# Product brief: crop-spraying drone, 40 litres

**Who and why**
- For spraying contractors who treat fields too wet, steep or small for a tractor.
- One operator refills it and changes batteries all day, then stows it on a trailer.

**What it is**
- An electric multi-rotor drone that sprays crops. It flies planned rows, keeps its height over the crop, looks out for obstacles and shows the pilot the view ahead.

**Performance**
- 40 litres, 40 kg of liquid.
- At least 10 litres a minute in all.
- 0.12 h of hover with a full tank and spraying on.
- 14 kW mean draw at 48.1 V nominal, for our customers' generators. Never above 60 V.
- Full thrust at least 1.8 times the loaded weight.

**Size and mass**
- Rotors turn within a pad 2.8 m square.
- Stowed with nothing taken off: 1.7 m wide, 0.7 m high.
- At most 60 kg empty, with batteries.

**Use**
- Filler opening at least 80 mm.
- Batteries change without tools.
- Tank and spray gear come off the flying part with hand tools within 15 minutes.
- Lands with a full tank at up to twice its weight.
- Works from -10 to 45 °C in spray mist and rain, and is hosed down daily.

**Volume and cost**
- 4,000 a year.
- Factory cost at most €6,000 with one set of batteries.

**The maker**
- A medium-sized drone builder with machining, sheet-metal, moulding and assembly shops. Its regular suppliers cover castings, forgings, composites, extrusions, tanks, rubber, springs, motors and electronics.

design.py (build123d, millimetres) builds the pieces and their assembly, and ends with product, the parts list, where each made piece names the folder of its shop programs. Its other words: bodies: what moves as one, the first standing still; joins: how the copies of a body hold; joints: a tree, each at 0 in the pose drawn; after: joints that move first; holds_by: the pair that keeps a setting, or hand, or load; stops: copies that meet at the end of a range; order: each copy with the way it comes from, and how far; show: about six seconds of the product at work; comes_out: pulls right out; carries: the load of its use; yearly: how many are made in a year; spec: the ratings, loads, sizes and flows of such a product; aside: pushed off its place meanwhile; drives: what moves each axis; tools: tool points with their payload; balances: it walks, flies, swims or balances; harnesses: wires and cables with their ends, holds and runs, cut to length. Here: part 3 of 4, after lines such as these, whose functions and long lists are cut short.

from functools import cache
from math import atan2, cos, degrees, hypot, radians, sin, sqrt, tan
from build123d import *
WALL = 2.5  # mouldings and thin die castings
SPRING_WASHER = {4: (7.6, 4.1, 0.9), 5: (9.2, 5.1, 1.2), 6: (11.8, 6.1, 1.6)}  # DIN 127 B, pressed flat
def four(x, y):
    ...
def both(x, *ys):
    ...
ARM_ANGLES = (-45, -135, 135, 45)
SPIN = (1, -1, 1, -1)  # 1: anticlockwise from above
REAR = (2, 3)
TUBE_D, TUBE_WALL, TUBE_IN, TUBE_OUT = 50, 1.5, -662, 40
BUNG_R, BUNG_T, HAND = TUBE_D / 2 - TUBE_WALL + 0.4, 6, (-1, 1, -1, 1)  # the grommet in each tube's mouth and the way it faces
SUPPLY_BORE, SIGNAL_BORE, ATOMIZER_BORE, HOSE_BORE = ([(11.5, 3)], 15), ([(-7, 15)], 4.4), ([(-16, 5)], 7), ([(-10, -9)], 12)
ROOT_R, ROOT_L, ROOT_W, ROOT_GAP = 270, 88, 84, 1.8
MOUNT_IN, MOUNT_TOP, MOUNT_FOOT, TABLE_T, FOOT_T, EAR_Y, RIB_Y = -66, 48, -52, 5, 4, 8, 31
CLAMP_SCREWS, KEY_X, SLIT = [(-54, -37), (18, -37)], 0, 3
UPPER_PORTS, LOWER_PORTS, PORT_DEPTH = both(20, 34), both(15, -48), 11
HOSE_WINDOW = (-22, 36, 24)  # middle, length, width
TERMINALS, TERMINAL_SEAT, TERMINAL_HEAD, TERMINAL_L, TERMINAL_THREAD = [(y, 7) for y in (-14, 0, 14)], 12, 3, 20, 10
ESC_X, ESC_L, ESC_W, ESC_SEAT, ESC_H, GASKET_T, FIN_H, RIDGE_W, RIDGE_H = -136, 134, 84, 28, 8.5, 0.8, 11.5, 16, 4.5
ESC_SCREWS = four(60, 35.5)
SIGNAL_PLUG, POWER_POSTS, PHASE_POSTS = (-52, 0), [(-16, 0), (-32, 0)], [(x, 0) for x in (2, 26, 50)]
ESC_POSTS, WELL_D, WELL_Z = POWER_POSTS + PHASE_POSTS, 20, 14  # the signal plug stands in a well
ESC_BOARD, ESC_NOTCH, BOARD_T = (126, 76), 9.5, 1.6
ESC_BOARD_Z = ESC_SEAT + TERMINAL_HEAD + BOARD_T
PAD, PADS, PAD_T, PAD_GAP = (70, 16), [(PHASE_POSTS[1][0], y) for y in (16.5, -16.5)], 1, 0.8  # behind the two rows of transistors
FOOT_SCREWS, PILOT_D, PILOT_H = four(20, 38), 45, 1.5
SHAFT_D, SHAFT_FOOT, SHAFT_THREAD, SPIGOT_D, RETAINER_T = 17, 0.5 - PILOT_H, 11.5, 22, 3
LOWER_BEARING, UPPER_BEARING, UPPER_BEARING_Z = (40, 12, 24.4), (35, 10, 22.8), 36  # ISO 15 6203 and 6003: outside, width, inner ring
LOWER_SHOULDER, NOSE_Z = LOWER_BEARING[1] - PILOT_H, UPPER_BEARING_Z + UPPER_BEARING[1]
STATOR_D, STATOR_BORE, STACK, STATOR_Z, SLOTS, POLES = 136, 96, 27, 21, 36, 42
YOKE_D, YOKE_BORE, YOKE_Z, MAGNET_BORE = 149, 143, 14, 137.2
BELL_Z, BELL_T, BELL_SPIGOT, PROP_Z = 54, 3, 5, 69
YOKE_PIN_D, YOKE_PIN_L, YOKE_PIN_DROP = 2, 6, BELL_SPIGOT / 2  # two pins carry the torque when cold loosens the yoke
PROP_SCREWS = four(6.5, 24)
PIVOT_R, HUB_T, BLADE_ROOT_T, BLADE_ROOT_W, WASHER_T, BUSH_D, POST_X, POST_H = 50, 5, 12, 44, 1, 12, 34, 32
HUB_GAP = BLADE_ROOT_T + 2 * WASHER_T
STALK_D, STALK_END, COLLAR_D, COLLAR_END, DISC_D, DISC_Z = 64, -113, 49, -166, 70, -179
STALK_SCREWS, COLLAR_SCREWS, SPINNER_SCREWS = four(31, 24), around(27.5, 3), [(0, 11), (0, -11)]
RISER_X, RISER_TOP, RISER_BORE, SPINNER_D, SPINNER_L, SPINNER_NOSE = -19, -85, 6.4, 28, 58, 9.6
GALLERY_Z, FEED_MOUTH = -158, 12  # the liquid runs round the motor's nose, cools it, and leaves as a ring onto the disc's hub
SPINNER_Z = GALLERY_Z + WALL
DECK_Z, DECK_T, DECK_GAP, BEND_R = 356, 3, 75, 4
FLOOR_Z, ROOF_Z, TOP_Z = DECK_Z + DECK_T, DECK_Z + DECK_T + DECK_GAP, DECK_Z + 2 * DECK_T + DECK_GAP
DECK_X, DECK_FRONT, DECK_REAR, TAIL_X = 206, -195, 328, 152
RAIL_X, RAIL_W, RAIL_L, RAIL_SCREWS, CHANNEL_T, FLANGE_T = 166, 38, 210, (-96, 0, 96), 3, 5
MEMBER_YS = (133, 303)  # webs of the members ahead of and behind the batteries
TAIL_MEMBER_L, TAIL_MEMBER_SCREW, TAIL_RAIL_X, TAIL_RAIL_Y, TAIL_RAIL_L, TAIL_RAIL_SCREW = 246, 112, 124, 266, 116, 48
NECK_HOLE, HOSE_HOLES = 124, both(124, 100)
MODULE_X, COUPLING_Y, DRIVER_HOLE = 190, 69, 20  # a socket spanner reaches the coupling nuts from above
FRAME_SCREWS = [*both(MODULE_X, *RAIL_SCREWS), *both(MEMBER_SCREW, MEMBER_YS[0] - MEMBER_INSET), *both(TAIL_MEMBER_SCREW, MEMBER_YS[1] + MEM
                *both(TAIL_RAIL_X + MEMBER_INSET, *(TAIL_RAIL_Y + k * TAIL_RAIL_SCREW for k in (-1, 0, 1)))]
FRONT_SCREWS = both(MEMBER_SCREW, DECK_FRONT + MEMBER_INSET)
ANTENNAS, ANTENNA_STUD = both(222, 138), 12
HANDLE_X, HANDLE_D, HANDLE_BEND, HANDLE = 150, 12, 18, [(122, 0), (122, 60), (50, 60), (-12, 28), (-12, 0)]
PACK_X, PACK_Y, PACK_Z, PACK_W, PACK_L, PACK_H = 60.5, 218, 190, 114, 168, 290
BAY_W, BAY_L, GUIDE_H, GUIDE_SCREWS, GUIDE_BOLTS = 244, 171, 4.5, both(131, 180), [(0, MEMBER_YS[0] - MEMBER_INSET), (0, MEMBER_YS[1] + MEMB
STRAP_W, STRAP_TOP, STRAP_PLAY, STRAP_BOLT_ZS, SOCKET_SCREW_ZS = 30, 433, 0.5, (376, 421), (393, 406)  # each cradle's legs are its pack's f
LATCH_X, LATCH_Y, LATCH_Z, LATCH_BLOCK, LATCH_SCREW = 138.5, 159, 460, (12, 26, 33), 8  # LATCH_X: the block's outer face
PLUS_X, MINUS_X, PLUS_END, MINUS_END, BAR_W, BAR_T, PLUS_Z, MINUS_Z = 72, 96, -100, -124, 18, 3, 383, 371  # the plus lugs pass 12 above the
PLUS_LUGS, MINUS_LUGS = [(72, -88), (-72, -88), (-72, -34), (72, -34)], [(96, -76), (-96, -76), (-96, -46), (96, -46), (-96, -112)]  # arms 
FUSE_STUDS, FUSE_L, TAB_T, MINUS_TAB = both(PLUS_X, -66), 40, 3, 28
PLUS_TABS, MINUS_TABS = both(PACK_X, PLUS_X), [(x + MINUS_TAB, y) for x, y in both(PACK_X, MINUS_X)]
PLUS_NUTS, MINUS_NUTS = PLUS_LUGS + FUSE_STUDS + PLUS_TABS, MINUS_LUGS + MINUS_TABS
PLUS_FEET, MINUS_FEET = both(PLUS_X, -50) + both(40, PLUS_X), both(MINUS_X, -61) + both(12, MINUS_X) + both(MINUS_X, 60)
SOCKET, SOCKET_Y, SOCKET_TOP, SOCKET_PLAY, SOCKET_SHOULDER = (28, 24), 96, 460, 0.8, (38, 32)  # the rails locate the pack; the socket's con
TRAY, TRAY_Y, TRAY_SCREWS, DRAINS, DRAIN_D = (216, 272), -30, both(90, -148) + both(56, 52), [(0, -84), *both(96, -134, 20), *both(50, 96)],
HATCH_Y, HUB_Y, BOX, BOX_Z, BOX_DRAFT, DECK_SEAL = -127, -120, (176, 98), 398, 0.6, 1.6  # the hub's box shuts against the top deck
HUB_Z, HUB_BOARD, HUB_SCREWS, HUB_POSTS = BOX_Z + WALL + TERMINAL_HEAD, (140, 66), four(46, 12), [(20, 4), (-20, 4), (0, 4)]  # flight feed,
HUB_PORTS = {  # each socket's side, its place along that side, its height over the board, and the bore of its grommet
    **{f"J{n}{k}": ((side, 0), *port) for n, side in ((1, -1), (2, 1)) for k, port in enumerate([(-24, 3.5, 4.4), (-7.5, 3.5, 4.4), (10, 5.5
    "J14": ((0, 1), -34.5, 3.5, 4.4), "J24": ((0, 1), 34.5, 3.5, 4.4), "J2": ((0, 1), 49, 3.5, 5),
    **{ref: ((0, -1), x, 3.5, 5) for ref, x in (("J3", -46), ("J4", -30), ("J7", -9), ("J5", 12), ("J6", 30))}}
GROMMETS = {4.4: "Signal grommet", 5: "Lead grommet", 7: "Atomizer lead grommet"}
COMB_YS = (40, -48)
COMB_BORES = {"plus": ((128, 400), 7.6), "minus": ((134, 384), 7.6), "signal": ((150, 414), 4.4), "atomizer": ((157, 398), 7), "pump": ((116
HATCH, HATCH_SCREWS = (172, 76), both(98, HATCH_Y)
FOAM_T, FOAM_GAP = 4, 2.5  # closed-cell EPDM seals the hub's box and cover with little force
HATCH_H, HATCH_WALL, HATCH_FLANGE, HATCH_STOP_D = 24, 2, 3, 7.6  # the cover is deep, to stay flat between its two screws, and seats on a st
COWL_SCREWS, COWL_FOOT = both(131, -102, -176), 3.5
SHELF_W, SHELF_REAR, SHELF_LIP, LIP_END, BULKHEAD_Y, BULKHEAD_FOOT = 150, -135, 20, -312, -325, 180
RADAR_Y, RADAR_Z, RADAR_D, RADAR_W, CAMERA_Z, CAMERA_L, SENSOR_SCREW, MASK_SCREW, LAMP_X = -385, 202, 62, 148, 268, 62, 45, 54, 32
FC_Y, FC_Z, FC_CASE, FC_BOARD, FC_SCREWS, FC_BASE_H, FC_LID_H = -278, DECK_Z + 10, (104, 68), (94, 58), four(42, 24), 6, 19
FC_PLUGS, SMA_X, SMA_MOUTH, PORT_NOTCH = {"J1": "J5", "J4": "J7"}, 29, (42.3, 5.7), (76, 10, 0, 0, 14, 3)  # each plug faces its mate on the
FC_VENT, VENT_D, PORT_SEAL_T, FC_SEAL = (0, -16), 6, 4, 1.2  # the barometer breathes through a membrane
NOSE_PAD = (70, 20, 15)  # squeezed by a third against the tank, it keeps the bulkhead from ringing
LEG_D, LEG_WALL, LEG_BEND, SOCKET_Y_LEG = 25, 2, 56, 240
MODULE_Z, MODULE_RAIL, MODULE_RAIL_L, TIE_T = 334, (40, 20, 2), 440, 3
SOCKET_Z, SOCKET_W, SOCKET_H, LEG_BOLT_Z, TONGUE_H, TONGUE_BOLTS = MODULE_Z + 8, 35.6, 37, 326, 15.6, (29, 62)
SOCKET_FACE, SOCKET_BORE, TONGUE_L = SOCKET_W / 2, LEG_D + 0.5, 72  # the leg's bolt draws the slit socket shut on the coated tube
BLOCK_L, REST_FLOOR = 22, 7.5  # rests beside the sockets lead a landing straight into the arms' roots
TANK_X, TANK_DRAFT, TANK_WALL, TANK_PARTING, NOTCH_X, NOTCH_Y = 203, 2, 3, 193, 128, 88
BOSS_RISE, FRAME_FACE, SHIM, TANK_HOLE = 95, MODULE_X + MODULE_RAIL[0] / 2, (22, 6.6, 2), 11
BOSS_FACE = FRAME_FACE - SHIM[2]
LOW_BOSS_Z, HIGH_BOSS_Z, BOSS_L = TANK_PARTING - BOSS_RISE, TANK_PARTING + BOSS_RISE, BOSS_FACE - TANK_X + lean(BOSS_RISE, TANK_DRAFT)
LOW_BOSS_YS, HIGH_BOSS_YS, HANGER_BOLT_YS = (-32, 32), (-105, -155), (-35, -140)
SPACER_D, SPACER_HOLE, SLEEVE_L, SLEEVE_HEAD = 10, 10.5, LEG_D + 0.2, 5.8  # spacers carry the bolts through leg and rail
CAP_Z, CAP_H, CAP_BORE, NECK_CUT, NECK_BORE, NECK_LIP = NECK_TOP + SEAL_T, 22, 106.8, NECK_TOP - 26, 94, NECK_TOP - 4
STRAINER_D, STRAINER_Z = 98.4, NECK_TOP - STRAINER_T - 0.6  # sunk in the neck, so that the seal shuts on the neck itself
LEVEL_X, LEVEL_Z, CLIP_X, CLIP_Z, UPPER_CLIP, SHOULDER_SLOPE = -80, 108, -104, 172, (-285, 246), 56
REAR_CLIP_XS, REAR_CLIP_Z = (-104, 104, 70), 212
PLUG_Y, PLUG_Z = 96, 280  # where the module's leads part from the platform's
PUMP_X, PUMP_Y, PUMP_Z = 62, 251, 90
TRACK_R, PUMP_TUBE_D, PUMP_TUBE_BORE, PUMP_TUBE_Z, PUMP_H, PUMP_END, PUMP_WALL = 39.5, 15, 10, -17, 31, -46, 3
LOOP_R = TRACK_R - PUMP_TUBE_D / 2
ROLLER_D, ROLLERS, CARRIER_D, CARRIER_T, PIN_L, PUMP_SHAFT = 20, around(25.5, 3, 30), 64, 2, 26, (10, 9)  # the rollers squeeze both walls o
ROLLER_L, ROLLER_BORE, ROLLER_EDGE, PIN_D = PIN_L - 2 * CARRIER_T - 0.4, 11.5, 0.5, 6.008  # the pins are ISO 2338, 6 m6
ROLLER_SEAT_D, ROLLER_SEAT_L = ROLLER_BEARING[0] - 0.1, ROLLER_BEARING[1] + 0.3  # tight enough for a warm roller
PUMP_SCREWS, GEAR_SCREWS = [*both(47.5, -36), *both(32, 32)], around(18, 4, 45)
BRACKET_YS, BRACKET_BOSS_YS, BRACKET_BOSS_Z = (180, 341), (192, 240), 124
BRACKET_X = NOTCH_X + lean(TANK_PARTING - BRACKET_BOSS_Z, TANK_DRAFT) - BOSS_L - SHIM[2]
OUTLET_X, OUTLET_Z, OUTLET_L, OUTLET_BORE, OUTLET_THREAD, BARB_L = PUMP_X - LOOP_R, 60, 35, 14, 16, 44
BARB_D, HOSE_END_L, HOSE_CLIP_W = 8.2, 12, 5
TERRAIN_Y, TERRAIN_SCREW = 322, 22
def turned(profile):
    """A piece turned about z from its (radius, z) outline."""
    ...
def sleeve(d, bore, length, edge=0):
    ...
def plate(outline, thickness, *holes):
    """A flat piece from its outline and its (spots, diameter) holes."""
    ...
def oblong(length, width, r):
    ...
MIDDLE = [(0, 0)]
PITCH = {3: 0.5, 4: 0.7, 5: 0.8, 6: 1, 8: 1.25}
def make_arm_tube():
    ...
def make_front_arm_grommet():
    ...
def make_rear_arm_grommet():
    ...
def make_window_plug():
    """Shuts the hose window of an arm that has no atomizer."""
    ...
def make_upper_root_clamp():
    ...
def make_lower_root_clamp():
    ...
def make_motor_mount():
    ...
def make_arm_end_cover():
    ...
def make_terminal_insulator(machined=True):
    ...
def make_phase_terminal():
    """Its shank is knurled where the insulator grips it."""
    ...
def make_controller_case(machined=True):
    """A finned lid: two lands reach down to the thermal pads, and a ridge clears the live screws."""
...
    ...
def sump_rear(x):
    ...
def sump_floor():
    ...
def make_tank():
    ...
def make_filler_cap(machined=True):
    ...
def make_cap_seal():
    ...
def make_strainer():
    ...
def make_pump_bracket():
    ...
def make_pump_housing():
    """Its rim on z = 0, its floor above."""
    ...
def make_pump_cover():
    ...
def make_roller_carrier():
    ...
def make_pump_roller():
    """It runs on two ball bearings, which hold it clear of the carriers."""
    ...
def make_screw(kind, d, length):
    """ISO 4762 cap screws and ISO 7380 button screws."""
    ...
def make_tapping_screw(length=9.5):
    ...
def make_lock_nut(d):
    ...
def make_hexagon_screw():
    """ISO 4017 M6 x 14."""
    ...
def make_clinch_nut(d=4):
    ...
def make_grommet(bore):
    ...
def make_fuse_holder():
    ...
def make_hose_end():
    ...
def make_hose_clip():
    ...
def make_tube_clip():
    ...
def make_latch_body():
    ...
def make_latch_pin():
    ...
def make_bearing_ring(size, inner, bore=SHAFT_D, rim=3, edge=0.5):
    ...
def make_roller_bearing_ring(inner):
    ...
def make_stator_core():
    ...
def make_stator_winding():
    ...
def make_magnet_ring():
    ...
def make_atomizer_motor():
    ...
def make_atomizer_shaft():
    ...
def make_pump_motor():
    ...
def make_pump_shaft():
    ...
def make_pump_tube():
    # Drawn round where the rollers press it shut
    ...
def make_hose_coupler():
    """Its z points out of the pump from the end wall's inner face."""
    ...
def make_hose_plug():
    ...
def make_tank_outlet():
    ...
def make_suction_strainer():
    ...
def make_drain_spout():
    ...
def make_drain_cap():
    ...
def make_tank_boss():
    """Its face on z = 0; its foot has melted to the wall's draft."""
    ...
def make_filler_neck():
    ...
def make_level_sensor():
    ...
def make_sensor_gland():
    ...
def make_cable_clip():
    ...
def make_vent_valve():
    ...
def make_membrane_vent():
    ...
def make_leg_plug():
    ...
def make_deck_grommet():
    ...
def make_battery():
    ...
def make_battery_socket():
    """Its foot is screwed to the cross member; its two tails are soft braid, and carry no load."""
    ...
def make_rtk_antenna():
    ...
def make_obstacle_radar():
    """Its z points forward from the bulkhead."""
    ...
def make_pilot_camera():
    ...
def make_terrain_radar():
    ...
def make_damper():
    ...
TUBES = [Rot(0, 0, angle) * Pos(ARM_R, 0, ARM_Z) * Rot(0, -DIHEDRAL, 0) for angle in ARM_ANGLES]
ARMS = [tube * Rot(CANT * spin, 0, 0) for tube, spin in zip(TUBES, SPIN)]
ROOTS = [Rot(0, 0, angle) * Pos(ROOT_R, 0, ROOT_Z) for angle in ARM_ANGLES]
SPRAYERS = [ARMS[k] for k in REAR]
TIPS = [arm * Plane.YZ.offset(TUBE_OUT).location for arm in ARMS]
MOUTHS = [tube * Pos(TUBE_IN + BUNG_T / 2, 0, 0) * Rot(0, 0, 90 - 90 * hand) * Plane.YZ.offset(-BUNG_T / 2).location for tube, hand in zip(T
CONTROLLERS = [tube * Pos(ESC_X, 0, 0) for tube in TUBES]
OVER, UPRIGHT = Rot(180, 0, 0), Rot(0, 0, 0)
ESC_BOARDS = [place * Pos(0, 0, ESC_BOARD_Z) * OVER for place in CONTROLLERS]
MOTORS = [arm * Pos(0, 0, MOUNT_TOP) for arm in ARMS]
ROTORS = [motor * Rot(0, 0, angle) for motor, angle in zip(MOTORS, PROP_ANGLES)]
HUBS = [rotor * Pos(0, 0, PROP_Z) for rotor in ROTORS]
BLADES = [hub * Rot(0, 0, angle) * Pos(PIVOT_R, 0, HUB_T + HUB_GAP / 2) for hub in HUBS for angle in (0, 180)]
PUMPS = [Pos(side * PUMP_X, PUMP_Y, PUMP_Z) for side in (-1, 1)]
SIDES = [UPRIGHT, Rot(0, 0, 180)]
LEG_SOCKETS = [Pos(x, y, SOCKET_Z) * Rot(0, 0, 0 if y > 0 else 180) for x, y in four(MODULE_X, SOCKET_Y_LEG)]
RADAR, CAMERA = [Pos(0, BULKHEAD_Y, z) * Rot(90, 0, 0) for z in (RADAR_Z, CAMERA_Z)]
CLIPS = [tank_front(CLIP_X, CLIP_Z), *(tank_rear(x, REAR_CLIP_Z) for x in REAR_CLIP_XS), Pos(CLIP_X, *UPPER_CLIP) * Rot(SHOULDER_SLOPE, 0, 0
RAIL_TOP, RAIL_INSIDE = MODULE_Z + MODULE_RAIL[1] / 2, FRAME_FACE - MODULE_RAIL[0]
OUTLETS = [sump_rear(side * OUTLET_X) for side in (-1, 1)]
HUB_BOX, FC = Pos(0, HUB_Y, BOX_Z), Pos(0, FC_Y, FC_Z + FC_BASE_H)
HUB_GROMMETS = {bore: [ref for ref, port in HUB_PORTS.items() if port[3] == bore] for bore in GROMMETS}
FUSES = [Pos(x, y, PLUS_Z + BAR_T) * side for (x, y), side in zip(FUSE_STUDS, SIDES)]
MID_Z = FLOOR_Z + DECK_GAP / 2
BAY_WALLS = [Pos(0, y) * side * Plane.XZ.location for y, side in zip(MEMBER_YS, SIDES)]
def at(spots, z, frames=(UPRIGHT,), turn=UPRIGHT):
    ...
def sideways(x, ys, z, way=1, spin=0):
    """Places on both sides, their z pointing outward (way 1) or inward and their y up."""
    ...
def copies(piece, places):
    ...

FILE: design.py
TANK_BOSSES = sideways(BOSS_FACE, LOW_BOSS_YS, LOW_BOSS_Z) + sideways(BOSS_FACE, HIGH_BOSS_YS, HIGH_BOSS_Z, spin=180) + sideways(BRACKET_X + SHIM[2], BRACKET_BOSS_YS, BRACKET_BOSS_Z, -1)
ROLLER_BEARINGS = [place * Pos(0, 0, side * (ROLLER_L / 2 - ROLLER_SEAT_L)) * turn for place in at(ROLLERS, PUMP_TUBE_Z, PUMPS) for side, turn in ((-1, OVER), (1, UPRIGHT))]
COUPLERS = at(both(LOOP_R, PUMP_END), PUMP_TUBE_Z, PUMPS, Rot(90, 0, 0))
HOSE_ENDS = at(MIDDLE, OUTLET_L - HOSE_END_L, OUTLETS) + at(MIDDLE, BARB_L - HOSE_END_L, COUPLERS) + at([(RISER_X, 0)], RISER_TOP - HOSE_END_L, SPRAYERS)
YOKE_PINS = at([(YOKE_D / 2, 0)], BELL_Z - YOKE_PIN_DROP, [rotor * side for rotor in ROTORS for side in SIDES], Rot(0, -90, 0))
LATCHES = sideways(LATCH_X, [LATCH_Y], LATCH_Z)
POST_SEATS = at(ESC_POSTS, ESC_SEAT, CONTROLLERS) + at(HUB_POSTS, WALL, [HUB_BOX])
LUG_SEATS = at(PLUS_LUGS, PLUS_Z + BAR_T) + at(MINUS_LUGS, MINUS_Z + BAR_T)
TAB_SEATS = at(PLUS_TABS + FUSE_STUDS, PLUS_Z + BAR_T + TAB_T) + at(MINUS_TABS, MINUS_Z + BAR_T + TAB_T)
REST_YS, RAIL_SCREW_YS = [(y - SOCKET_Y_LEG, SOCKET_Y_LEG - y) for y in TONGUE_BOLTS]
UP, DOWN, RIGHT, LEFT, FORWARD, BACK = [0, 0, 1], [0, 0, -1], [1, 0, 0], [-1, 0, 0], [0, -1, 0], [0, 1, 0]


def grommet_name(k):
    return f"{'Rear' if k in REAR else 'Front'} arm grommet-{k % 2 + 1}"


def hub_grommets(bore):
    return [HUB_BOX * hub_port(ref) for ref in HUB_GROMMETS[bore]]


def spot(frame, x=0, y=0, z=0):
    return list((frame * Pos(x, y, z)).position)


def way(frame, x, y, z):
    return list(((frame * Pos(x, y, z)).position - frame.position).normalized())


# Wiring
#   VBAT       48 V 295 A    both packs, by their own switch and fuse, onto the busbars; "Arm supply" to each speed controller's posts. For seconds 800 A, 200 an arm
#   U, V, W    48 V 94 A     each speed controller's bridge; "Phase" wires to the terminals in the arm's end, "Motor leads" to the winding. For seconds 200 A
#   FLIGHT     48 V 0.1 A    a 5 A fuse on the plus bar; "Flight feed" to the hub's converter for the flight controller alone
#   SPRAY      48 V 22 A     a 30 A fuse on the plus bar; "Spray feed" to the hub, for all that follows
#   PUMP1, 2   48 V 2.5 A    cable hub, fused 4 A; "Pump tail" and "Pump lead" to the driver in the gear motor
#   DISC1, 2   48 V 8.3 A    cable hub, fused 10 A; "Atomizer lead" to the driver in the motor
#   +12V_FC    12 V 0.25 A   from FLIGHT; "Drive lead" to the flight controller
#   +12V       12 V 0.5 A    from SPRAY; terrain radar, level sensor and the flight controller's second inlet, each behind its own fuse
#   +12V_NOSE  12 V 0.9 A    from SPRAY; camera and obstacle radar, each behind its own fuse
#   Each speed controller has a throttle line of its own. The drive bus joins them and the packs' monitors to the flight controller, which stops the drives on the remote's command.
#   Spray gear and sensors have a second bus. Both are CAN stars, terminated at their centre on the hub, at 500 and 250 kbit/s.
#   Each voltage and use has its own kind of latched plug, inside the sealed boxes. The task module parts at four sealed plug pairs and two hose couplings.

HUB, MODULE_ON = "Cable hub board-1", "Coupling nut-1"
BUS, DRIVE_BUS = [[("GND", "black"), (f"CAN{n}H", "yellow"), (f"CAN{n}L", "green")] for n in (2, 1)]
HUB_TAILS = {ref: 16 if port[0][0] else 14 for ref, port in HUB_PORTS.items()} | {"J12": 13, "J22": 13, "J13": 11, "J23": 11}  # straight from each grommet to its plug
COMB_SPAN = COMB_YS[0] - COMB_YS[1] + 1
ARM_AMPS, PHASE_AMPS, SPRAY_AMPS = 68, 94, 22  # hovering with a full tank
PAIRS, THIN = "4x0.34 twisted pair cable", "4x0.14 screened cable"


def end(on, by, frame, place, out, **words):
    return {"on": on, "by": by, "at": spot(frame, *place), "out": way(frame, *out), **words}


def lug(bar, place, out):
    return end(f"Lug screw-{(PLUS_LUGS + MINUS_LUGS).index(place) + 1}", "ring M6", UPRIGHT, (*place, (PLUS_Z if bar == "Plus" else MINUS_Z) + BAR_T), out, row=UP, after="Lug screw-1", fitted_in_place=True)


def post(m):
    """The solder cup under a speed controller or the hub, which gets a shrink sleeve."""
    return end(f"Phase terminal-{13 + m}", "solder", POST_SEATS[m], (0, 0, -TERMINAL_L), DOWN)


def hub_plug(ref, after=HUB):
    return {"board": HUB, "ref": ref, "after": after, "fitted_in_place": True, "keyed": f"its grommet holds it before {ref}"}


def hub_wall(ref, after=HUB):
    bore, port = HUB_PORTS[ref][3], HUB_BOX * hub_port(ref)
    return {"by": f"{GROMMETS[bore]}-{HUB_GROMMETS[bore].index(ref) + 1}", "at": spot(port, 0, 0, WALL / 2), "along": way(port, *UP), "after": after}


def cores(nets, amps=0.05):
    return [[net, str(i), str(i), colour, amps if i < 3 else 0.05] for i, (net, colour) in enumerate(nets, 1)]


def lead(name, after, start, finish, kind, wires, run, **holds):
    return {"name": name, "after": after, "ends": {"a": start, "b": finish}, "holds": holds, "runs": [["a", *run, "b"]], "cables": [{"kind": kind, "from": "a", "to": "b", "cores": wires}]}


def hub_lead(name, after, start, ref, kind, wires, run, plugged=HUB, **holds):
    return lead(name, after, start, hub_plug(ref, plugged), kind, wires, [*run, "wall", HUB_TAILS[ref]], wall=hub_wall(ref, plugged), **holds)


def single(name, after, start, finish, net, wire, amps, run):
    return {"name": name, "after": after, "ends": {"a": start, "b": finish}, "runs": [["a", *run, "b"]], "wires": [[net, "a.1", "b.1", wire, amps]]}


def in_arm(k, x, y, z):
    return spot(TUBES[k], x, HAND[k] * y, z)


def arm_grommet(k, bore, **words):
    return {"by": grommet_name(k), "at": in_arm(k, TUBE_IN + BUNG_T / 2, *bore[0][0]), "along": way(TUBES[k], *RIGHT), **words}


def comb(side, bore, row=0):
    x, z = COMB_BORES[bore][0]
    return {"by": f"Cable comb-{2 * row + (1 if side > 0 else 2)}", "at": [side * x, COMB_YS[row], z], "along": BACK}


def clip(k):
    return {"by": f"Cable clip-{k + 1}", "at": spot(CLIPS[k], 0, 0, 7), "along": way(CLIPS[k], *BACK)}


def flank(side, *points):
    return [[side * x, y, z] for x, y, z in points]


def arm_harnesses(k):
    n, rear, side = k + 1, k in REAR, 1 if abs(ARM_ANGLES[k]) < 90 else -1
    laid, across, out = grommet_name(k), way(ARMS[k], *BACK), (0.6 * side, 0.8, 0) if rear else (side, -0.5, 0)
    face, order, bench = TUBE_OUT + TERMINAL_SEAT, "UVW"[::SPIN[k]], post(5 * k)["on"]  # the saddle gets its five wires on the bench
    runs = {"U": [206, in_arm(k, -104, 11, -10), in_arm(k, -40, 15, 2)], "V": [182, in_arm(k, -80, 4, -14), in_arm(k, -25, 3, 6)], "W": [159, in_arm(k, -62, -1, -8), in_arm(k, -15, -7, 9)]}
    return [
        {"name": f"Arm supply {n}", "after": bench,
         "ends": {"in+": post(5 * k), "in-": post(5 * k + 1), "plus": lug("Plus", PLUS_LUGS[k], out), "minus": lug("Minus", MINUS_LUGS[k], out)},
         "holds": {"pair": {"at": in_arm(k, -250, 10, -4), "along": way(TUBES[k], *LEFT)}, "root": arm_grommet(k, SUPPLY_BORE, after=laid), **({"comb+": comb(side, "plus"), "comb-": comb(side, "minus")} if rear else {})},
         "runs": [["in+", 115, in_arm(k, -180, 11, -11), "pair"], ["in-", 100, in_arm(k, -192, 7, -13), "pair"], ["pair", 412, "root"],
                  ["root", *([145, *flank(side, (134, 110, 402)), "comb+", 88] if rear else [115]), "plus"],
                  ["root", *([145, *flank(side, (142, 110, 398)), "comb-", 88] if rear else [115]), "minus"]],
         "wires": [["VBAT", "in+.1", "plus.1", "16 mm2 silicone red", ARM_AMPS], ["GND", "in-.1", "minus.1", "16 mm2 silicone black", ARM_AMPS]]},
        hub_lead(f"Arm signal {n}", laid, {"board": f"Speed controller board-{n}", "ref": "J3", "fitted_in_place": True}, f"J{1 + (side > 0)}{int(rear)}", THIN, cores([*DRIVE_BUS, (f"PWM>PWM{n}", "white")]),
                 [510, in_arm(k, ESC_X + SIGNAL_PLUG[0], 0, 8), in_arm(k, -215, -2, -14), in_arm(k, -420, -3, 10), "root", *([130, "comb", COMB_SPAN, "near", 115] if rear else [90])],
                 root=arm_grommet(k, SIGNAL_BORE), **({"comb": comb(side, "signal"), "near": comb(side, "signal", 1)} if rear else {})),
        *[single(f"Phase {net} {n}", bench, post(5 * k + 2 + "UVW".index(net)), end(f"Phase terminal-{3 * k + i + 1}", "solder", ARMS[k], (face - TERMINAL_L, *TERMINALS[i]), LEFT),
                 net, "16 mm2 silicone black", PHASE_AMPS, runs[net]) for i, net in enumerate(order)],
        {"name": f"Motor leads {n}", "after": f"Motor screw with thread lock-{4 * n}",
         "ends": {"a": end(f"Stator winding-{n}", "lead", MOTORS[k], (59, 0, STATOR_Z - 4.5), DOWN, row=across, pitch=TERMINALS[2][0]),
                  "b": end(f"Phase terminal-{3 * k + 2}", "ring M5", ARMS[k], (face + TERMINAL_HEAD, *TERMINALS[1]), UP, row=way(ARMS[k], *RIGHT),
                           pins={str(i): spot(ARMS[k], face + TERMINAL_HEAD, *terminal) for i, terminal in enumerate(TERMINALS, 1)})},
         "runs": [["a", 48, "b"]], "wires": [[net, f"a.{i}", f"b.{i}", "16 mm2 silicone black", PHASE_AMPS] for i, net in enumerate(order, 1)]},
    ]


def inline(plug, pair, out, mate):
    return {"by": plug, "at": spot(pair), "out": way(pair, *out), "mates": mate, "after": MODULE_ON}


def module_leads(name, start, plug, pair, ref, wires, lead_run, held_by, tail_run, **holds):
    """A unit's own lead on the task module, and the platform's tail that it plugs into."""
    own, tail = name.format("lead"), name.format("tail")
    return [lead(own, "Bracket screw-4", start, inline(plug, pair, DOWN, f"{tail}.a"), PAIRS, wires, lead_run, **dict(zip(("clip", "upper"), map(clip, held_by)))),
            hub_lead(tail, HUB, inline(plug, pair, UP, f"{own}.b"), ref, PAIRS, wires, tail_run, **holds)]


def hose(name, after, start, finish, run, **holds):
    return {"name": name, "after": after, "ends": {"a": start, "b": finish}, "holds": holds, "runs": [["a", *run, "b"]], "cables": [{"kind": "black EPDM hose", "d": HOSE_BORE[1], "from": "a", "to": "b"}]}


def spray_harnesses(j):
    n, k, side = j + 1, REAR[j], (-1, 1)[j]
    inlet, outlet = [end(f"Hose plug-{2 * j + (1 if x > 0 else 2)}", "fitting", PUMPS[j], (x, PUMP_END - BARB_L, PUMP_TUBE_Z), FORWARD) for x in (-side * LOOP_R, side * LOOP_R)]
    return [
        hub_lead(f"Atomizer lead {n}", f"@atomizer {n}", end(f"Atomizer motor-{n}", "lead", ARMS[k], (-4, -7 * HAND[k], SPINNER_Z + SPINNER_L), UP), f"J{n}2", "4x1 twisted pair cable", cores([(f"DISC{n}", "red"), *BUS], 8.3),
                 [755, in_arm(k, -8, -5, -40), in_arm(k, -50, -16, 6), in_arm(k, -200, -16, 9), in_arm(k, -420, -16, 6), "root", 125, "comb", COMB_SPAN, "near", 110],
                 root=arm_grommet(k, ATOMIZER_BORE), comb=comb(side, "atomizer"), near=comb(side, "atomizer", 1)),
        *module_leads(f"Pump {{}} {n}", end(f"Pump motor-{n}", "lead", PUMPS[j], (0, -35, 56 + DECK_T), FORWARD), "M12 4", Pos(REAR_CLIP_XS[j], PLUG_Y, PLUG_Z), f"J{n}3", cores([(f"PUMP{n}", "red"), *BUS], 2.5),
                      [168, *flank(side, (95, 112, 168)), "clip", 27], [1 + j], [110, *flank(side, (117, 92, 357)), "comb", COMB_SPAN, "near", 70], comb=comb(side, "pump"), near=comb(side, "pump", 1)),
        hose(f"Suction hose {n}", "Bracket screw-4", end(f"Suction strainer-{n}", "fitting", sump_rear(side * OUTLET_X), (0, 0, OUTLET_L), UP), inlet, [63]),
        hose(f"Delivery hose {n}", f"@atomizer {n}", end(f"Feed collar-{n}", "fitting", ARMS[k], (RISER_X, 0, RISER_TOP), UP), {**outlet, "after": MODULE_ON},
             [720, in_arm(k, -21, -1, -45), in_arm(k, -75, -13, -9), in_arm(k, -200, -15, -7), in_arm(k, -420, -10, -10), "root", 412, *flank(side, (129, 104, 357), (119, 112, 290), (99, 112, 135))], root=arm_grommet(k, HOSE_BORE)),
        hub_lead(f"Battery data {n}", HUB, end(f"Battery socket-{2 - j}", "lead", UPRIGHT, (side * (PACK_X + 8), SOCKET_Y - SOCKET[1] / 2, 412), FORWARD), f"J{n}4", THIN, cores(DRIVE_BUS),
                 [170, *flank(side, (68, 0, 410), (52, -42, 408))]),
    ]


def antenna_cable(j):
    side = (1, -1)[j]
    return {"name": f"Antenna cable {j + 1}", "after": "@top deck",
            "ends": {"a": end(f"RTK antenna-{j + 1}", "lead", UPRIGHT, (*ANTENNAS[j], TOP_Z - ANTENNA_STUD), DOWN),
                     "b": end("Flight controller board-1", "SMA", FC, (side * SMA_X, *SMA_MOUTH), BACK, keyed=f"marked J{3 - j}", fitted_in_place=True)},  # the board's J2 and J3, given by their place
            "holds": {"comb": comb(side, "antenna"), "near": comb(side, "antenna", 1)},
            "runs": [["a", 160, *flank(side, (200, 120, 404), (158, 100, 420)), "comb", COMB_SPAN, "near", 260, *flank(side, (155, -100, 424), (108, -172, 420), (62, -184, 392)), "b"]],
            "cables": [{"kind": "coax", "d": 2.5, "from": "a", "to": "b"}]}


def fc_port(ref):
    return spot(FC, HUB_PORTS[ref][1], FC_CASE[1] / 2, BOARD_T + HUB_PORTS[ref][2])

HARNESSES = [
    *[harness for k in range(4) for harness in arm_harnesses(k)],
    *[harness for j in range(2) for harness in spray_harnesses(j)],
    *[antenna_cable(j) for j in range(2)],
    single("Flight feed", "Upper root clamp-1", end("Flight fuse-1", "lead", FUSES[0], (4 - FUSE_L, -8, -1), FORWARD), post(20), "FLIGHT", "AWG16 silicone red", 0.1, [95, [42, -125, 372]]),
    single("Spray feed", "Upper root clamp-1", end("Spray fuse-1", "lead", FUSES[1], (4 - FUSE_L, 8, -1), BACK), post(21), "SPRAY", "AWG12 silicone red", SPRAY_AMPS, [130, [-42, -125, 372]]),
    single("Hub return", "Upper root clamp-1", lug("Minus", MINUS_LUGS[4], (1, -0.6, 0)), post(22), "GND", "AWG12 silicone black", SPRAY_AMPS, [125, [-40, -148, 367]]),
    hub_lead("Drive lead", "Flight controller board-1", {"board": "Flight controller board-1", "ref": "J4", "fitted_in_place": True}, "J7", "8x0.14 twisted pair cable",
             cores([("+12V_FC", "red"), *DRIVE_BUS, *zip(("PWM1", "PWM2", "PWM3", "PWM4"), ("white", "grey", "blue", "brown"))], 0.25), [100, fc_port("J7")], "Flight controller board-1"),
    hub_lead("Flight controller lead", "Flight controller board-1", {"board": "Flight controller board-1", "ref": "J1", "fitted_in_place": True}, "J5", PAIRS,
             cores([("+12V_SPARE", "red"), *BUS], 0.25), [100, fc_port("J5")], "Flight controller board-1"),
    hub_lead("Camera lead", "Sensor screw with thread lock-1", end("Pilot camera-1", "lead", CAMERA, (-55, 18, 20), BACK), "J4", "4x0.25 screened cable", cores([("+12V_CAMERA", "red"), *BUS], 0.5),
             [260, [-60, -338, 350], [-62, -290, 376], [-44, -225, 402]], "Sensor screw with thread lock-1"),
    hub_lead("Obstacle radar lead", "Sensor screw with thread lock-1", end("Obstacle radar-1", "lead", RADAR, (66, 17, 16), BACK), "J6", "4x0.25 screened cable", cores([("+12V_RADAR", "red"), *BUS], 0.4),
             [330, [67, -338, 350], [64, -290, 376], [46, -225, 402]], "Sensor screw with thread lock-1"),
    *module_leads("Terrain radar {}", end("Terrain radar-1", "lead", UPRIGHT, (0, TERRAIN_Y, PUMP_Z), UP), "M8 4", Pos(REAR_CLIP_XS[2], PLUG_Y, PLUG_Z - 10), "J2", cores([("+12V_TERRAIN", "red"), *BUS], 0.2),
                  [315, [0, 280, 140], [10, 170, 150], "clip", 27], [3], [175, [116, 103, 357], "comb", 145, [90, -30, 416]], comb=comb(1, "radar")),
    *module_leads("Level sensor {}", end("Level sensor-1", "lead", tank_front(LEVEL_X, LEVEL_Z), (0, 0, 26), UP), "M8 4", CLIPS[4] * Pos(0, 58, 7) * Rot(-90, 0, 0), "J3", cores([("+12V_LEVEL", "red"), *BUS]),
                  [180, [-105, -340, 82], [-130, -312, 100], "clip", 90, "upper", 27], [0, 4], [150, [-86, -216, 378], [-58, -208, 402]]),
]

if __name__ == "__main__":
    assembly = Compound(children=[
        *copies(make_bottom_deck(), at(MIDDLE, DECK_Z)),  # Bottom deck
        *copies(make_top_deck(), at(MIDDLE, ROOF_Z)),  # Top deck
        *copies(make_clinch_nut(), at(TOP_NUTS, ROOF_Z, turn=OVER)),  # Deck nut
        *copies(make_side_rail(), at([(RAIL_X, 0)], MID_Z, SIDES)),  # Side rail
        *copies(make_cross_member(), at([(0, MEMBER_YS[0])], MID_Z, turn=Rot(0, 0, -90))),  # Cross member
        *copies(make_tail_member(), at([(0, MEMBER_YS[1])], MID_Z, turn=Rot(0, 0, 90))),  # Tail member
        *copies(make_tail_rail(), [Pos(0, TAIL_RAIL_Y) * side * Pos(TAIL_RAIL_X, 0, MID_Z) for side in SIDES]),  # Tail rail
        *copies(make_front_member(), at([(0, DECK_FRONT)], MID_Z, turn=Rot(0, 0, 90))),  # Front member
        *copies(make_screw("ISO7380", 5, 8), at(FRAME_SCREWS, DECK_Z, turn=OVER) + at(FRAME_SCREWS + FRONT_SCREWS, TOP_Z)),  # Frame screw with thread lock
        *copies(make_lower_root_clamp(), at(MIDDLE, -ROOT_GAP, ROOTS, OVER)),  # Lower root clamp
        *copies(make_upper_root_clamp(), at(MIDDLE, ROOT_GAP, ROOTS)),  # Upper root clamp
        *copies(make_screw("ISO4762", 6, 90), at(ROOT_HOLES, TOP_Z)),  # Root bolt
        *copies(make_lock_nut(6), at(ROOT_HOLES, DECK_Z, turn=OVER)),  # Root nut
        *copies(make_handle(), at(both(HANDLE_X, 0), TOP_Z)),  # Handle
        *copies(make_screw("ISO7380", 6, 12), at(HANDLE_SCREWS, ROOF_Z, turn=OVER)),  # Handle screw with thread lock
        *copies(make_rtk_antenna(), at(ANTENNAS, TOP_Z)),  # RTK antenna
        *copies(make_lock_nut(6), at(ANTENNAS, ROOF_Z, turn=OVER)),  # Antenna nut
        *copies(make_deck_grommet(), at(HOSE_HOLES, DECK_Z)),  # Deck grommet
        *copies(make_neck_collar(), at(MIDDLE, TOP_Z)),  # Neck collar
        *copies(make_cable_comb(), [Pos(0, y) * side * Plane.XZ.offset(-BUNG_T / 2).location for y in COMB_YS for side in SIDES]),  # Cable comb
        *copies(make_arm_tube(), TUBES),  # Arm tube
        *copies(make_front_arm_grommet(), MOUTHS[:2]),  # Front arm grommet
        *copies(make_rear_arm_grommet(), MOUTHS[2:]),  # Rear arm grommet
        *copies(make_motor_mount(), ARMS),  # Motor mount
        *copies(make_window_plug(), at([(HOSE_WINDOW[0], 0)], -TUBE_D / 2 - BUNG_T, ARMS[:2])),  # Window plug
        *copies(make_screw("ISO4762", 6, 16), at(CLAMP_SCREWS, EAR_Y, [arm * Plane.XZ.location for arm in ARMS])),  # Clamp screw
        *copies(make_screw("ISO7380", 5, 8), at([(KEY_X, 0)], RIB_Y, [arm * Rot(-90 * spin, 0, 0) for arm, spin in zip(ARMS, SPIN)])),  # Mount screw
        *copies(make_terminal_insulator(), TIPS),  # Terminal insulator
        *copies(make_screw("ISO4762", 4, 10), at(UPPER_PORTS, WALL, TIPS)),  # Insulator screw
        *copies(make_phase_terminal(), at(TERMINALS, TERMINAL_SEAT, TIPS) + POST_SEATS),  # Phase terminal
        *copies(sleeve(*SPRING_WASHER[5]), at(TERMINALS, TERMINAL_SEAT + TERMINAL_HEAD, TIPS)),  # Terminal washer
        *copies(make_screw("ISO7380", 5, 10), at(TERMINALS, TERMINAL_SEAT + TERMINAL_HEAD + SPRING_WASHER[5][2], TIPS)),  # Terminal screw
        *copies(make_arm_end_cover(), TIPS),  # Arm end cover
        *copies(make_screw("ISO4762", 4, 10), at(LOWER_PORTS, WALL, TIPS)),  # Cover screw
        *copies(make_controller_saddle(), CONTROLLERS),  # Controller saddle
        *copies(make_controller_clamp(), CONTROLLERS),  # Controller clamp
        *copies(make_controller_gasket(), at(MIDDLE, ESC_SEAT - 0.1, CONTROLLERS)),  # Controller gasket
        *copies(make_controller_case(), at(MIDDLE, ESC_SEAT + GASKET_T, CONTROLLERS)),  # Controller case
        *copies(make_screw("ISO4762", 4, 40), at(ESC_SCREWS, -4, CONTROLLERS, OVER)),  # Controller screw
        *copies(make_thermal_pad(), at(PADS, ESC_BOARD_Z, CONTROLLERS)),  # Thermal pad
        *copies(make_controller_board(), ESC_BOARDS),  # Speed controller board
        *copies(sleeve(*SPRING_WASHER[5]), at(MIDDLE, TERMINAL_HEAD + BOARD_T, POST_SEATS)),  # Post washer
        *copies(make_screw("ISO7380", 5, 10), at(MIDDLE, TERMINAL_HEAD + BOARD_T + SPRING_WASHER[5][2], POST_SEATS)),  # Post screw
        *copies(make_motor_base(), MOTORS),  # Motor base
        *copies(make_screw("ISO4762", 6, 16), at(FOOT_SCREWS, -TABLE_T, MOTORS, OVER)),  # Motor screw with thread lock
        *copies(make_stator_core(), at(MIDDLE, STATOR_Z, MOTORS)),  # Stator core
        *copies(make_stator_winding(), at(MIDDLE, STATOR_Z, MOTORS)),  # Stator winding
        *copies(make_bearing_ring(LOWER_BEARING, False), at(MIDDLE, -PILOT_H, MOTORS)),  # Lower bearing outer ring
        *copies(make_bearing_ring(LOWER_BEARING, True), at(MIDDLE, -PILOT_H, MOTORS)),  # Lower bearing inner ring
        *copies(make_bearing_ring(UPPER_BEARING, False), at(MIDDLE, UPPER_BEARING_Z, MOTORS)),  # Upper bearing outer ring
        *copies(make_bearing_ring(UPPER_BEARING, True), at(MIDDLE, UPPER_BEARING_Z, MOTORS)),  # Upper bearing inner ring
        *copies(make_bearing_sleeve(), at(MIDDLE, LOWER_SHOULDER, MOTORS)),  # Bearing sleeve
        *copies(make_motor_shaft(), ROTORS),  # Motor shaft
        *copies(make_shaft_retainer(), at(MIDDLE, -PILOT_H - RETAINER_T, ROTORS)),  # Shaft retainer
        *copies(make_screw("ISO7380", 6, 12), at(MIDDLE, -PILOT_H - RETAINER_T, ROTORS, OVER)),  # Retainer screw with thread lock
        *copies(make_rotor_bell(), ROTORS),  # Rotor bell
        *copies(make_rotor_yoke(), at(MIDDLE, BELL_Z, ROTORS, OVER)),  # Rotor yoke
        *copies(sleeve(YOKE_PIN_D, 1.2, YOKE_PIN_L, 0.2), YOKE_PINS),  # Yoke pin
        *copies(make_magnet_ring(), at(MIDDLE, STATOR_Z, ROTORS)),  # Magnet ring
        *copies(make_hub_plate(), [hub * Pos(0, 0, z) for hub in HUBS for z in (0, HUB_T + HUB_GAP)]),  # Hub plate
        *copies(sleeve(10, 6.4, HUB_GAP), at(PROP_SCREWS, HUB_T, HUBS)),  # Hub spacer
        *copies(make_screw("ISO7380", 6, 35), at(PROP_SCREWS, 2 * HUB_T + HUB_GAP, HUBS)),  # Hub bolt with thread lock
        *copies(make_blade_ccw(), [place for k, place in enumerate(BLADES) if SPIN[k // 2] > 0]),  # Propeller blade CCW
        *copies(make_blade_cw(), [place for k, place in enumerate(BLADES) if SPIN[k // 2] < 0]),  # Propeller blade CW
        *copies(make_strap_post(), at([(POST_X, 0)], BLADE_ROOT_T / 2, BLADES)),  # Strap post
        *copies(make_blade_bush(), at(MIDDLE, -HUB_GAP / 2, BLADES)),  # Pivot bush
        *copies(sleeve(36, BUSH_D + 0.3, WASHER_T), [place * Pos(0, 0, z) for place in BLADES for z in (-HUB_GAP / 2, BLADE_ROOT_T / 2)]),  # Friction washer
        *copies(make_screw("ISO7380", 8, 35), at(MIDDLE, HUB_GAP / 2 + HUB_T, BLADES)),  # Pivot bolt
        *copies(make_lock_nut(8), at(MIDDLE, -HUB_GAP / 2 - HUB_T, BLADES, OVER)),  # Pivot nut
        *copies(make_atomizer_stalk(), SPRAYERS),  # Atomizer stalk
        *copies(make_screw("ISO7380", 4, 8), at(STALK_SCREWS, MOUNT_FOOT - 3, SPRAYERS, OVER)),  # Stalk screw
        *copies(make_feed_collar(), SPRAYERS),  # Feed collar
        *copies(make_tapping_screw(), at(COLLAR_SCREWS, STALK_END - WALL, SPRAYERS, OVER)),  # Collar screw
        *copies(make_atomizer_motor(), at(MIDDLE, SPINNER_Z, SPRAYERS)),  # Atomizer motor
        *copies(make_atomizer_shaft(), at(MIDDLE, SPINNER_Z, SPRAYERS)),  # Atomizer shaft
        *copies(make_feed_gasket(), at(MIDDLE, GALLERY_Z - GASKET_T - 0.1, SPRAYERS)),  # Feed gasket
        *copies(make_feed_ring(), SPRAYERS),  # Feed ring
        *copies(make_screw("ISO7380", 3, 16), at(SPINNER_SCREWS, COLLAR_END, SPRAYERS, OVER)),  # Atomizer screw
        *copies(make_atomizer_disc(), at(MIDDLE, DISC_Z, SPRAYERS)),  # Atomizer disc
        *copies(make_screw("ISO7380", 3, 8), at(MIDDLE, DISC_Z, SPRAYERS, OVER)),  # Disc screw with thread lock
        *copies(make_power_tray(), at(MIDDLE, FLOOR_Z)),  # Power tray
        *copies(make_clinch_nut(), at(TRAY_SCREWS, DECK_Z, turn=OVER)),  # Tray nut
        *copies(make_screw("ISO7380", 4, 8), at(TRAY_SCREWS, FLOOR_Z + 2)),  # Tray screw
        *copies(make_plus_busbar(), at(MIDDLE, PLUS_Z)),  # Plus busbar
        *copies(make_minus_busbar(), at(MIDDLE, MINUS_Z)),  # Minus busbar
        *copies(make_clinch_nut(6), at(PLUS_NUTS, PLUS_Z, turn=OVER) + at(MINUS_NUTS, MINUS_Z, turn=OVER)),  # Busbar nut
        *copies(make_tapping_screw(), at(PLUS_FEET, PLUS_Z + BAR_T) + at(MINUS_FEET, MINUS_Z + BAR_T)),  # Busbar screw
        *copies(sleeve(*SPRING_WASHER[6]), LUG_SEATS),  # Lug washer
        *copies(make_screw("ISO7380", 6, 12), at(MIDDLE, SPRING_WASHER[6][2], LUG_SEATS)),  # Lug screw
        *copies(make_fuse_holder(), FUSES[:1]),  # Flight fuse
        *copies(make_fuse_holder(), FUSES[1:]),  # Spray fuse
        *copies(make_battery_socket(), at(both(PACK_X, 0), 0)),  # Battery socket
        *copies(make_socket_gasket(), at(both(PACK_X, SOCKET_Y), ROOF_Z - DECK_SEAL)),  # Socket gasket
        *copies(make_screw("ISO7380", 5, 14), at(both(PACK_X, *SOCKET_SCREW_ZS), -MEMBER_YS[0] - DECK_T, [Plane.XZ.location], OVER)),  # Socket foot screw
        *copies(sleeve(*SPRING_WASHER[6]), TAB_SEATS),  # Socket washer
        *copies(make_screw("ISO7380", 6, 14), at(MIDDLE, SPRING_WASHER[6][2], TAB_SEATS)),  # Socket screw
        *copies(make_battery_guide(), at([(0, PACK_Y)], TOP_Z)),  # Battery guide
        *copies(make_screw("ISO7380", 4, 8), at(GUIDE_SCREWS, TOP_Z + WALL)),  # Guide screw
        *copies(make_screw("ISO7380", 5, 12), at(GUIDE_BOLTS, TOP_Z + WALL)),  # Guide bolt
        *copies(make_battery_cradle(), at(both(PACK_X, PACK_Y), PACK_Z)),  # Battery cradle
        *copies(make_screw("ISO7380", 5, 14), at(both(PACK_X, *STRAP_BOLT_ZS), -DECK_T, BAY_WALLS, OVER)),  # Cradle bolt
        *copies(make_lock_nut(5), at(both(PACK_X, *STRAP_BOLT_ZS), CHANNEL_T, BAY_WALLS)),  # Cradle nut
        *copies(make_battery(), at(both(PACK_X, PACK_Y), PACK_Z)),  # Battery
        *copies(make_latch_block(), at(both(LATCH_X - LATCH_BLOCK[0] / 2, LATCH_Y), TOP_Z)),  # Latch block
        *copies(make_latch_body(), LATCHES),  # Latch body
        *copies(make_latch_pin(), LATCHES),  # Latch pin
        *copies(make_screw("ISO7380", 5, 12), at(LATCH_SCREWS, ROOF_Z, turn=OVER)),  # Latch screw with thread lock
        *copies(make_hub_box(), [HUB_BOX]),  # Cable hub box
        *copies(make_hub_box_gasket(), at(MIDDLE, BOX_H + (FOAM_GAP - FOAM_T) / 2, [HUB_BOX])),  # Hub box gasket
        *copies(make_grommet(4.4), hub_grommets(4.4) + at([SIGNAL_PLUG], WELL_Z, CONTROLLERS, OVER)),  # Signal grommet
        *copies(make_grommet(5), hub_grommets(5)),  # Lead grommet
        *copies(make_grommet(7), hub_grommets(7)),  # Atomizer lead grommet
        *copies(make_hub_board(), at([(0, HUB_Y)], HUB_Z)),  # Cable hub board
        *copies(make_tapping_screw(16), at(HUB_SCREWS, HUB_Z + BOARD_T, [Pos(0, HUB_Y)])),  # Cable hub screw
        *copies(make_hatch_gasket(), at([(0, HATCH_Y)], TOP_Z + (FOAM_GAP - FOAM_T) / 2)),  # Hatch gasket
        *copies(make_hub_cover(), at([(0, HATCH_Y)], TOP_Z + FOAM_GAP)),  # Cable hub cover
        *copies(sleeve(*SPRING_WASHER[4]), at(HATCH_SCREWS, TOP_Z + FOAM_GAP + HATCH_FLANGE)),  # Hatch washer
        *copies(make_screw("ISO7380", 4, 12), at(HATCH_SCREWS, TOP_Z + FOAM_GAP + HATCH_FLANGE + SPRING_WASHER[4][2])),  # Hatch screw
        *copies(make_nose_bracket(), [UPRIGHT]),  # Nose bracket
        *copies(make_screw("ISO7380", 5, 12), at(FRONT_SCREWS, DECK_Z - DECK_T, turn=OVER)),  # Nose screw
        *copies(plate(oblong(*NOSE_PAD[:2], 2), NOSE_PAD[2]), [Pos(0, BULKHEAD_Y + DECK_T, TANK_PARTING) * Rot(-90, 0, 0)]),  # Nose pad
        *copies(make_damper(), at(DAMPERS, DECK_Z)),  # Damper
        *copies(make_flight_controller_base(), at([(0, FC_Y)], FC_Z)),  # Flight controller base
        *copies(make_flight_controller_board(), [FC]),  # Flight controller board
        *copies(make_flight_controller_gasket(), at(MIDDLE, -0.15, [FC])),  # Flight controller gasket
        *copies(make_port_seal(), [FC * Pos(0, FC_CASE[1] / 2, FC_SEAL) * Plane.XZ.location]),  # Port seal
        *copies(make_flight_controller_lid(), at(MIDDLE, FC_SEAL, [FC])),  # Flight controller lid
        *copies(make_membrane_vent(), at([FC_VENT], FC_SEAL + FC_LID_H, [FC])),  # Vent membrane
        *copies(make_screw("ISO4762", 3, 30), at(FC_SCREWS, FC_SEAL + FC_LID_H, [FC])),  # Lid screw
        *copies(make_obstacle_radar(), [RADAR]),  # Obstacle radar
        *copies(make_pilot_camera(), [CAMERA]),  # Pilot camera
        *copies(make_screw("ISO7380", 5, 10), at(both(SENSOR_SCREW, 0), -DECK_T, [RADAR, CAMERA], OVER)),  # Sensor screw with thread lock
        *copies(make_camera_mask(), at(MIDDLE, CAMERA_L, [CAMERA])),  # Camera mask
        *copies(make_screw("ISO7380", 4, 8), at(both(MASK_SCREW, 0), CAMERA_L + WALL, [CAMERA])),  # Mask screw
        *copies(make_nose_cowl(), [UPRIGHT]),  # Nose cowl
        *copies(make_screw("ISO7380", 4, 10), at(COWL_SCREWS, TOP_Z + COWL_FOOT)),  # Cowl screw
        *copies(make_tank(), [UPRIGHT]),  # Tank
        *copies(make_tank_boss(), TANK_BOSSES),  # Tank boss
        *copies(sleeve(*SHIM), TANK_BOSSES),  # Tank shim
        *copies(sleeve(*SHIM), at(MIDDLE, SHIM[2] + DECK_T, TANK_BOSSES[4:])),  # Tank washer
        *copies(make_tank_outlet(), OUTLETS),  # Tank outlet
        *copies(make_suction_strainer(), OUTLETS),  # Suction strainer
        *copies(make_drain_spout(), [sump_floor()]),  # Drain spout
        *copies(make_drain_cap(), [sump_floor()]),  # Drain cap
        *copies(make_filler_neck(), [UPRIGHT]),  # Filler neck
        *copies(make_sensor_gland(), [tank_front(LEVEL_X, LEVEL_Z)]),  # Sensor gland
        *copies(make_level_sensor(), [tank_front(LEVEL_X, LEVEL_Z)]),  # Level sensor
        *copies(make_cable_clip(), CLIPS),  # Cable clip
        *copies(make_strainer(), at(MIDDLE, STRAINER_Z)),  # Strainer
        *copies(make_cap_seal(), at(MIDDLE, CAP_Z, turn=OVER)),  # Cap seal
        *copies(make_filler_cap(), at(MIDDLE, CAP_Z)),  # Filler cap
        *copies(make_vent_valve(), at(MIDDLE, CAP_Z)),  # Vent valve
        *copies(make_leg(), SIDES),  # Landing leg
        *copies(make_leg_socket(), LEG_SOCKETS),  # Leg socket
        *copies(make_leg_plug(), LEG_SOCKETS),  # Tube plug
        *copies(make_screw("ISO7380", 6, 45), sideways(MODULE_X + SOCKET_FACE, (-SOCKET_Y_LEG, SOCKET_Y_LEG), LEG_BOLT_Z)),  # Leg bolt
        *copies(make_lock_nut(6), sideways(MODULE_X - SOCKET_FACE, (-SOCKET_Y_LEG, SOCKET_Y_LEG), LEG_BOLT_Z, -1)),  # Leg nut
        *copies(make_leg_sleeve(), sideways(FRAME_FACE, LOW_BOSS_YS, LOW_BOSS_Z)),  # Leg sleeve
        *copies(make_screw("ISO7380", 6, 40), sideways(FRAME_FACE + SLEEVE_L + SLEEVE_HEAD, LOW_BOSS_YS, LOW_BOSS_Z)),  # Tank bolt
        *copies(make_module_rail(), at(both(MODULE_X, 0), MODULE_Z)),  # Module rail
        *copies(sleeve(*SPRING_WASHER[6]), at(both(MODULE_X, *RAIL_SCREW_YS), RAIL_TOP)),  # Rail washer
        *copies(make_screw("ISO7380", 6, 16), at(both(MODULE_X, *RAIL_SCREW_YS), RAIL_TOP + SPRING_WASHER[6][2])),  # Rail screw
        *copies(make_rail_rest(), at(both(MODULE_X, *REST_YS), RAIL_TOP, turn=Rot(0, 0, 90))),  # Rail rest
        *copies(make_screw("ISO7380", 6, 20), at(both(MODULE_X, *REST_YS), RAIL_TOP + REST_FLOOR)),  # Rest screw with thread lock
        *copies(make_tank_hanger(), [Plane.YZ.offset(x).location for x in (FRAME_FACE, -FRAME_FACE - DECK_T)]),  # Tank hanger
        *copies(sleeve(SPACER_D, 6.4, MODULE_RAIL[0]), sideways(RAIL_INSIDE, HANGER_BOLT_YS, MODULE_Z)),  # Hanger spacer
        *copies(make_screw("ISO7380", 6, 55), sideways(FRAME_FACE + DECK_T, HANGER_BOLT_YS, MODULE_Z)),  # Hanger bolt
        *copies(sleeve(18, 6.4, 1.6), sideways(RAIL_INSIDE, HANGER_BOLT_YS, MODULE_Z, -1)),  # Hanger washer
        *copies(make_lock_nut(6), sideways(RAIL_INSIDE - 1.6, HANGER_BOLT_YS, MODULE_Z, -1)),  # Hanger nut
        *copies(make_screw("ISO7380", 6, 14), sideways(FRAME_FACE + DECK_T + SHIM[2], HIGH_BOSS_YS, HIGH_BOSS_Z)),  # Hanger screw
        *copies(make_module_tie(), at([(0, -COUPLING_Y), (0, COUPLING_Y)], DECK_Z - TIE_T)),  # Module tie
        *copies(make_screw("ISO7380", 8, 35), at(four(MODULE_X, COUPLING_Y), RAIL_TOP - MODULE_RAIL[2], turn=OVER)),  # Coupling bolt
        *copies(make_coupling_block(), at(four(MODULE_X, COUPLING_Y), RAIL_TOP)),  # Coupling block
        *copies(make_lock_nut(8), at(four(MODULE_X, COUPLING_Y), FLOOR_Z + FLANGE_T)),  # Coupling nut
        *copies(make_pump_bracket(), at(MIDDLE, PUMP_Z)),  # Pump bracket
        *copies(make_clinch_nut(), at(PUMP_SCREWS, DECK_T, PUMPS)),  # Pump nut
        *copies(make_hexagon_screw(), sideways(BRACKET_X - DECK_T - SHIM[2], BRACKET_BOSS_YS, BRACKET_BOSS_Z, -1)),  # Bracket screw
        *copies(make_pump_motor(), at(MIDDLE, DECK_T, PUMPS)),  # Pump motor
        *copies(make_pump_shaft(), at(MIDDLE, DECK_T, PUMPS)),  # Pump shaft
        *copies(make_screw("ISO7380", 4, 10), at(GEAR_SCREWS, 0, PUMPS, OVER)),  # Gearbox screw with thread lock
        *copies(make_pump_housing(), at(MIDDLE, -PUMP_H, PUMPS)),  # Pump housing
        *copies(make_roller_carrier(), [pump * Pos(0, 0, PUMP_TUBE_Z + z) for pump in PUMPS for z in (-PIN_L / 2, PIN_L / 2 - CARRIER_T)]),  # Roller carrier
        *copies(turned([(0, 0), (PIN_D / 2 - 0.6, 0), (PIN_D / 2, 0.6), (PIN_D / 2, PIN_L - 0.6), (PIN_D / 2 - 0.6, PIN_L), (0, PIN_L)]), at(ROLLERS, PUMP_TUBE_Z - PIN_L / 2, PUMPS)),  # Roller pin
        *copies(make_pump_roller(), at(ROLLERS, PUMP_TUBE_Z - ROLLER_L / 2, PUMPS)),  # Pump roller

        *copies(make_roller_bearing_ring(False), ROLLER_BEARINGS),  # Pump bearing outer ring
        *copies(make_roller_bearing_ring(True), ROLLER_BEARINGS),  # Pump bearing inner ring
        *copies(make_pump_tube(), at(MIDDLE, PUMP_TUBE_Z, PUMPS)),  # Pump tube
        *copies(make_hose_coupler(), COUPLERS),  # Hose coupler
        *copies(make_hose_plug(), COUPLERS),  # Hose plug
        *copies(make_tube_clip(), at(MIDDLE, -10, COUPLERS)),  # Pump tube clip
        *copies(make_hose_end(), HOSE_ENDS),  # Hose end
        *copies(make_hose_clip(), at(MIDDLE, 1.5, HOSE_ENDS)),  # Hose clip
        *copies(make_pump_cover(), at(MIDDLE, -PUMP_H, PUMPS)),  # Pump cover
        *copies(make_screw("ISO4762", 4, 40), at(PUMP_SCREWS, -PUMP_H - PUMP_WALL, PUMPS, OVER)),  # Pump screw
        *copies(make_terrain_radar(), at([(0, TERRAIN_Y)], PUMP_Z)),  # Terrain radar
        *copies(make_screw("ISO7380", 5, 10), at(both(TERRAIN_SCREW, TERRAIN_Y), PUMP_Z + DECK_T)),  # Radar screw with thread lock
    ])


def names(piece, count, k=0):
    """The copies of a piece in set k, where each set has count of them."""
    return [f"{piece}-{k * count + i + 1}" for i in range(count)]


def made(material, finish, *pieces):
    return {piece: {"folder": piece.lower().replace(" ", "_"), "material": material, "finish": finish} for piece in pieces}


def standard(size, *pieces):
    return {piece: {"bought": size, "material": "stainless steel A2", "finish": "stainless steel"} for piece in pieces}


def unit(name, material, finish, grams, *threads, **more):
    return {"bought": name, "material": material, "finish": finish, "grams": grams, "threads": [t for group in threads for t in group], **more}


def threads(spots, d, z0, z1, male=False, pitch=None):
    return [{"male": male, "d": d, "pitch": pitch or PITCH[d], "from": [x, y, z0], "to": [x, y, z1]} for x, y in spots]


def put(what, side=None, travel=40):
    return {"put": [what] if isinstance(what, str) else what, **({"from": side, "travel": travel} if side else {})}


def group(name, steps, side, travel):
    return [{"group": name, "steps": steps}, put("@" + name, side, travel)]


def blade_name(k, i):
    return f"Propeller blade {'CCW' if SPIN[k] > 0 else 'CW'}-{k // 2 * 2 + i + 1}"


def motor_steps(k):
    n, up, down = k + 1, way(ARMS[k], *UP), way(ARMS[k], *DOWN)
    pins = [put(f"Yoke pin-{m + 1}", way(YOKE_PINS[m], *DOWN)) for m in (2 * k, 2 * k + 1)]
    return [put(f"Motor base-{n}"), put([f"Upper bearing outer ring-{n}", f"Upper bearing inner ring-{n}"], down, 60), put([f"Stator core-{n}", f"Stator winding-{n}"], up, 50),
            *group(f"rotor {n}", [put(f"Rotor yoke-{n}"), put(f"Magnet ring-{n}", down, 50), put(f"Rotor bell-{n}", up), *pins, put(f"Motor shaft-{n}", up, 90)], up, 70),
            put(f"Bearing sleeve-{n}", down, 50), put([f"Lower bearing outer ring-{n}", f"Lower bearing inner ring-{n}"], down), put(f"Shaft retainer-{n}", down), put(f"Retainer screw with thread lock-{n}", down)]


def atomizer_steps(j):
    n, up, down = j + 1, way(SPRAYERS[j], *UP), way(SPRAYERS[j], *DOWN)
    return [put(f"Atomizer stalk-{n}", down), put(names("Stalk screw", 4, j), down),
            *group(f"atomizer {n}", [put(f"Feed collar-{n}"), put([f"Atomizer motor-{n}", f"Atomizer shaft-{n}"], up, 90), put(f"Feed gasket-{n}", down), put(f"Feed ring-{n}", down),
                                     put(names("Atomizer screw", 2, j), down), put(f"Hose end-{6 + n}", up), put(f"Hose clip-{6 + n}", up)], down, 40),
            put(names("Collar screw", 3, j), down, 70), put(f"Atomizer disc-{n}", down), put(f"Disc screw with thread lock-{n}", down)]


def saddle_steps(k):
    up, down = way(TUBES[k], *UP), way(TUBES[k], *DOWN)
    return group(f"saddle {k + 1}", [put(f"Controller saddle-{k + 1}"), put(POSTS[5 * k:5 * k + 5], up), put(SADDLE_GROMMETS[k], down)], up, 40)


def controller_steps(k):
    """All wires are soldered by now: the board is only plugged and screwed, and is changed the same way."""
    n, up, down = k + 1, way(TUBES[k], *UP), way(TUBES[k], *DOWN)
    return [put(f"Controller gasket-{n}", up), put(f"Speed controller board-{n}", up), put(names("Post washer", 5, k), up), put(names("Post screw", 5, k), up),
            *group(f"controller {n}", [put(f"Controller case-{n}"), put(names("Thermal pad", 2, k), down)], up, 40), put(f"Controller clamp-{n}", down), put(names("Controller screw", 4, k), down, 50)]


def bay_steps():
    bolts, nuts = names("Cradle bolt", 8), names("Cradle nut", 8)
    return [put("Cross member-1"), put(names("Battery cradle", 2), BACK), put(bolts[:4], BACK), put(nuts[:4], FORWARD), put(names("Battery socket", 2), FORWARD), put(names("Socket foot screw", 4), BACK),
            put(names("Socket gasket", 2), UP), put("Tail member-1", BACK), put(bolts[4:], FORWARD), put(nuts[4:], BACK)]


def hub_box_steps():
    return [put("Cable hub box-1"), put(POSTS[20:], UP), *[put(hub_wall(ref)["by"], hub_wall(ref)["along"]) for ref in HUB_PORTS]]
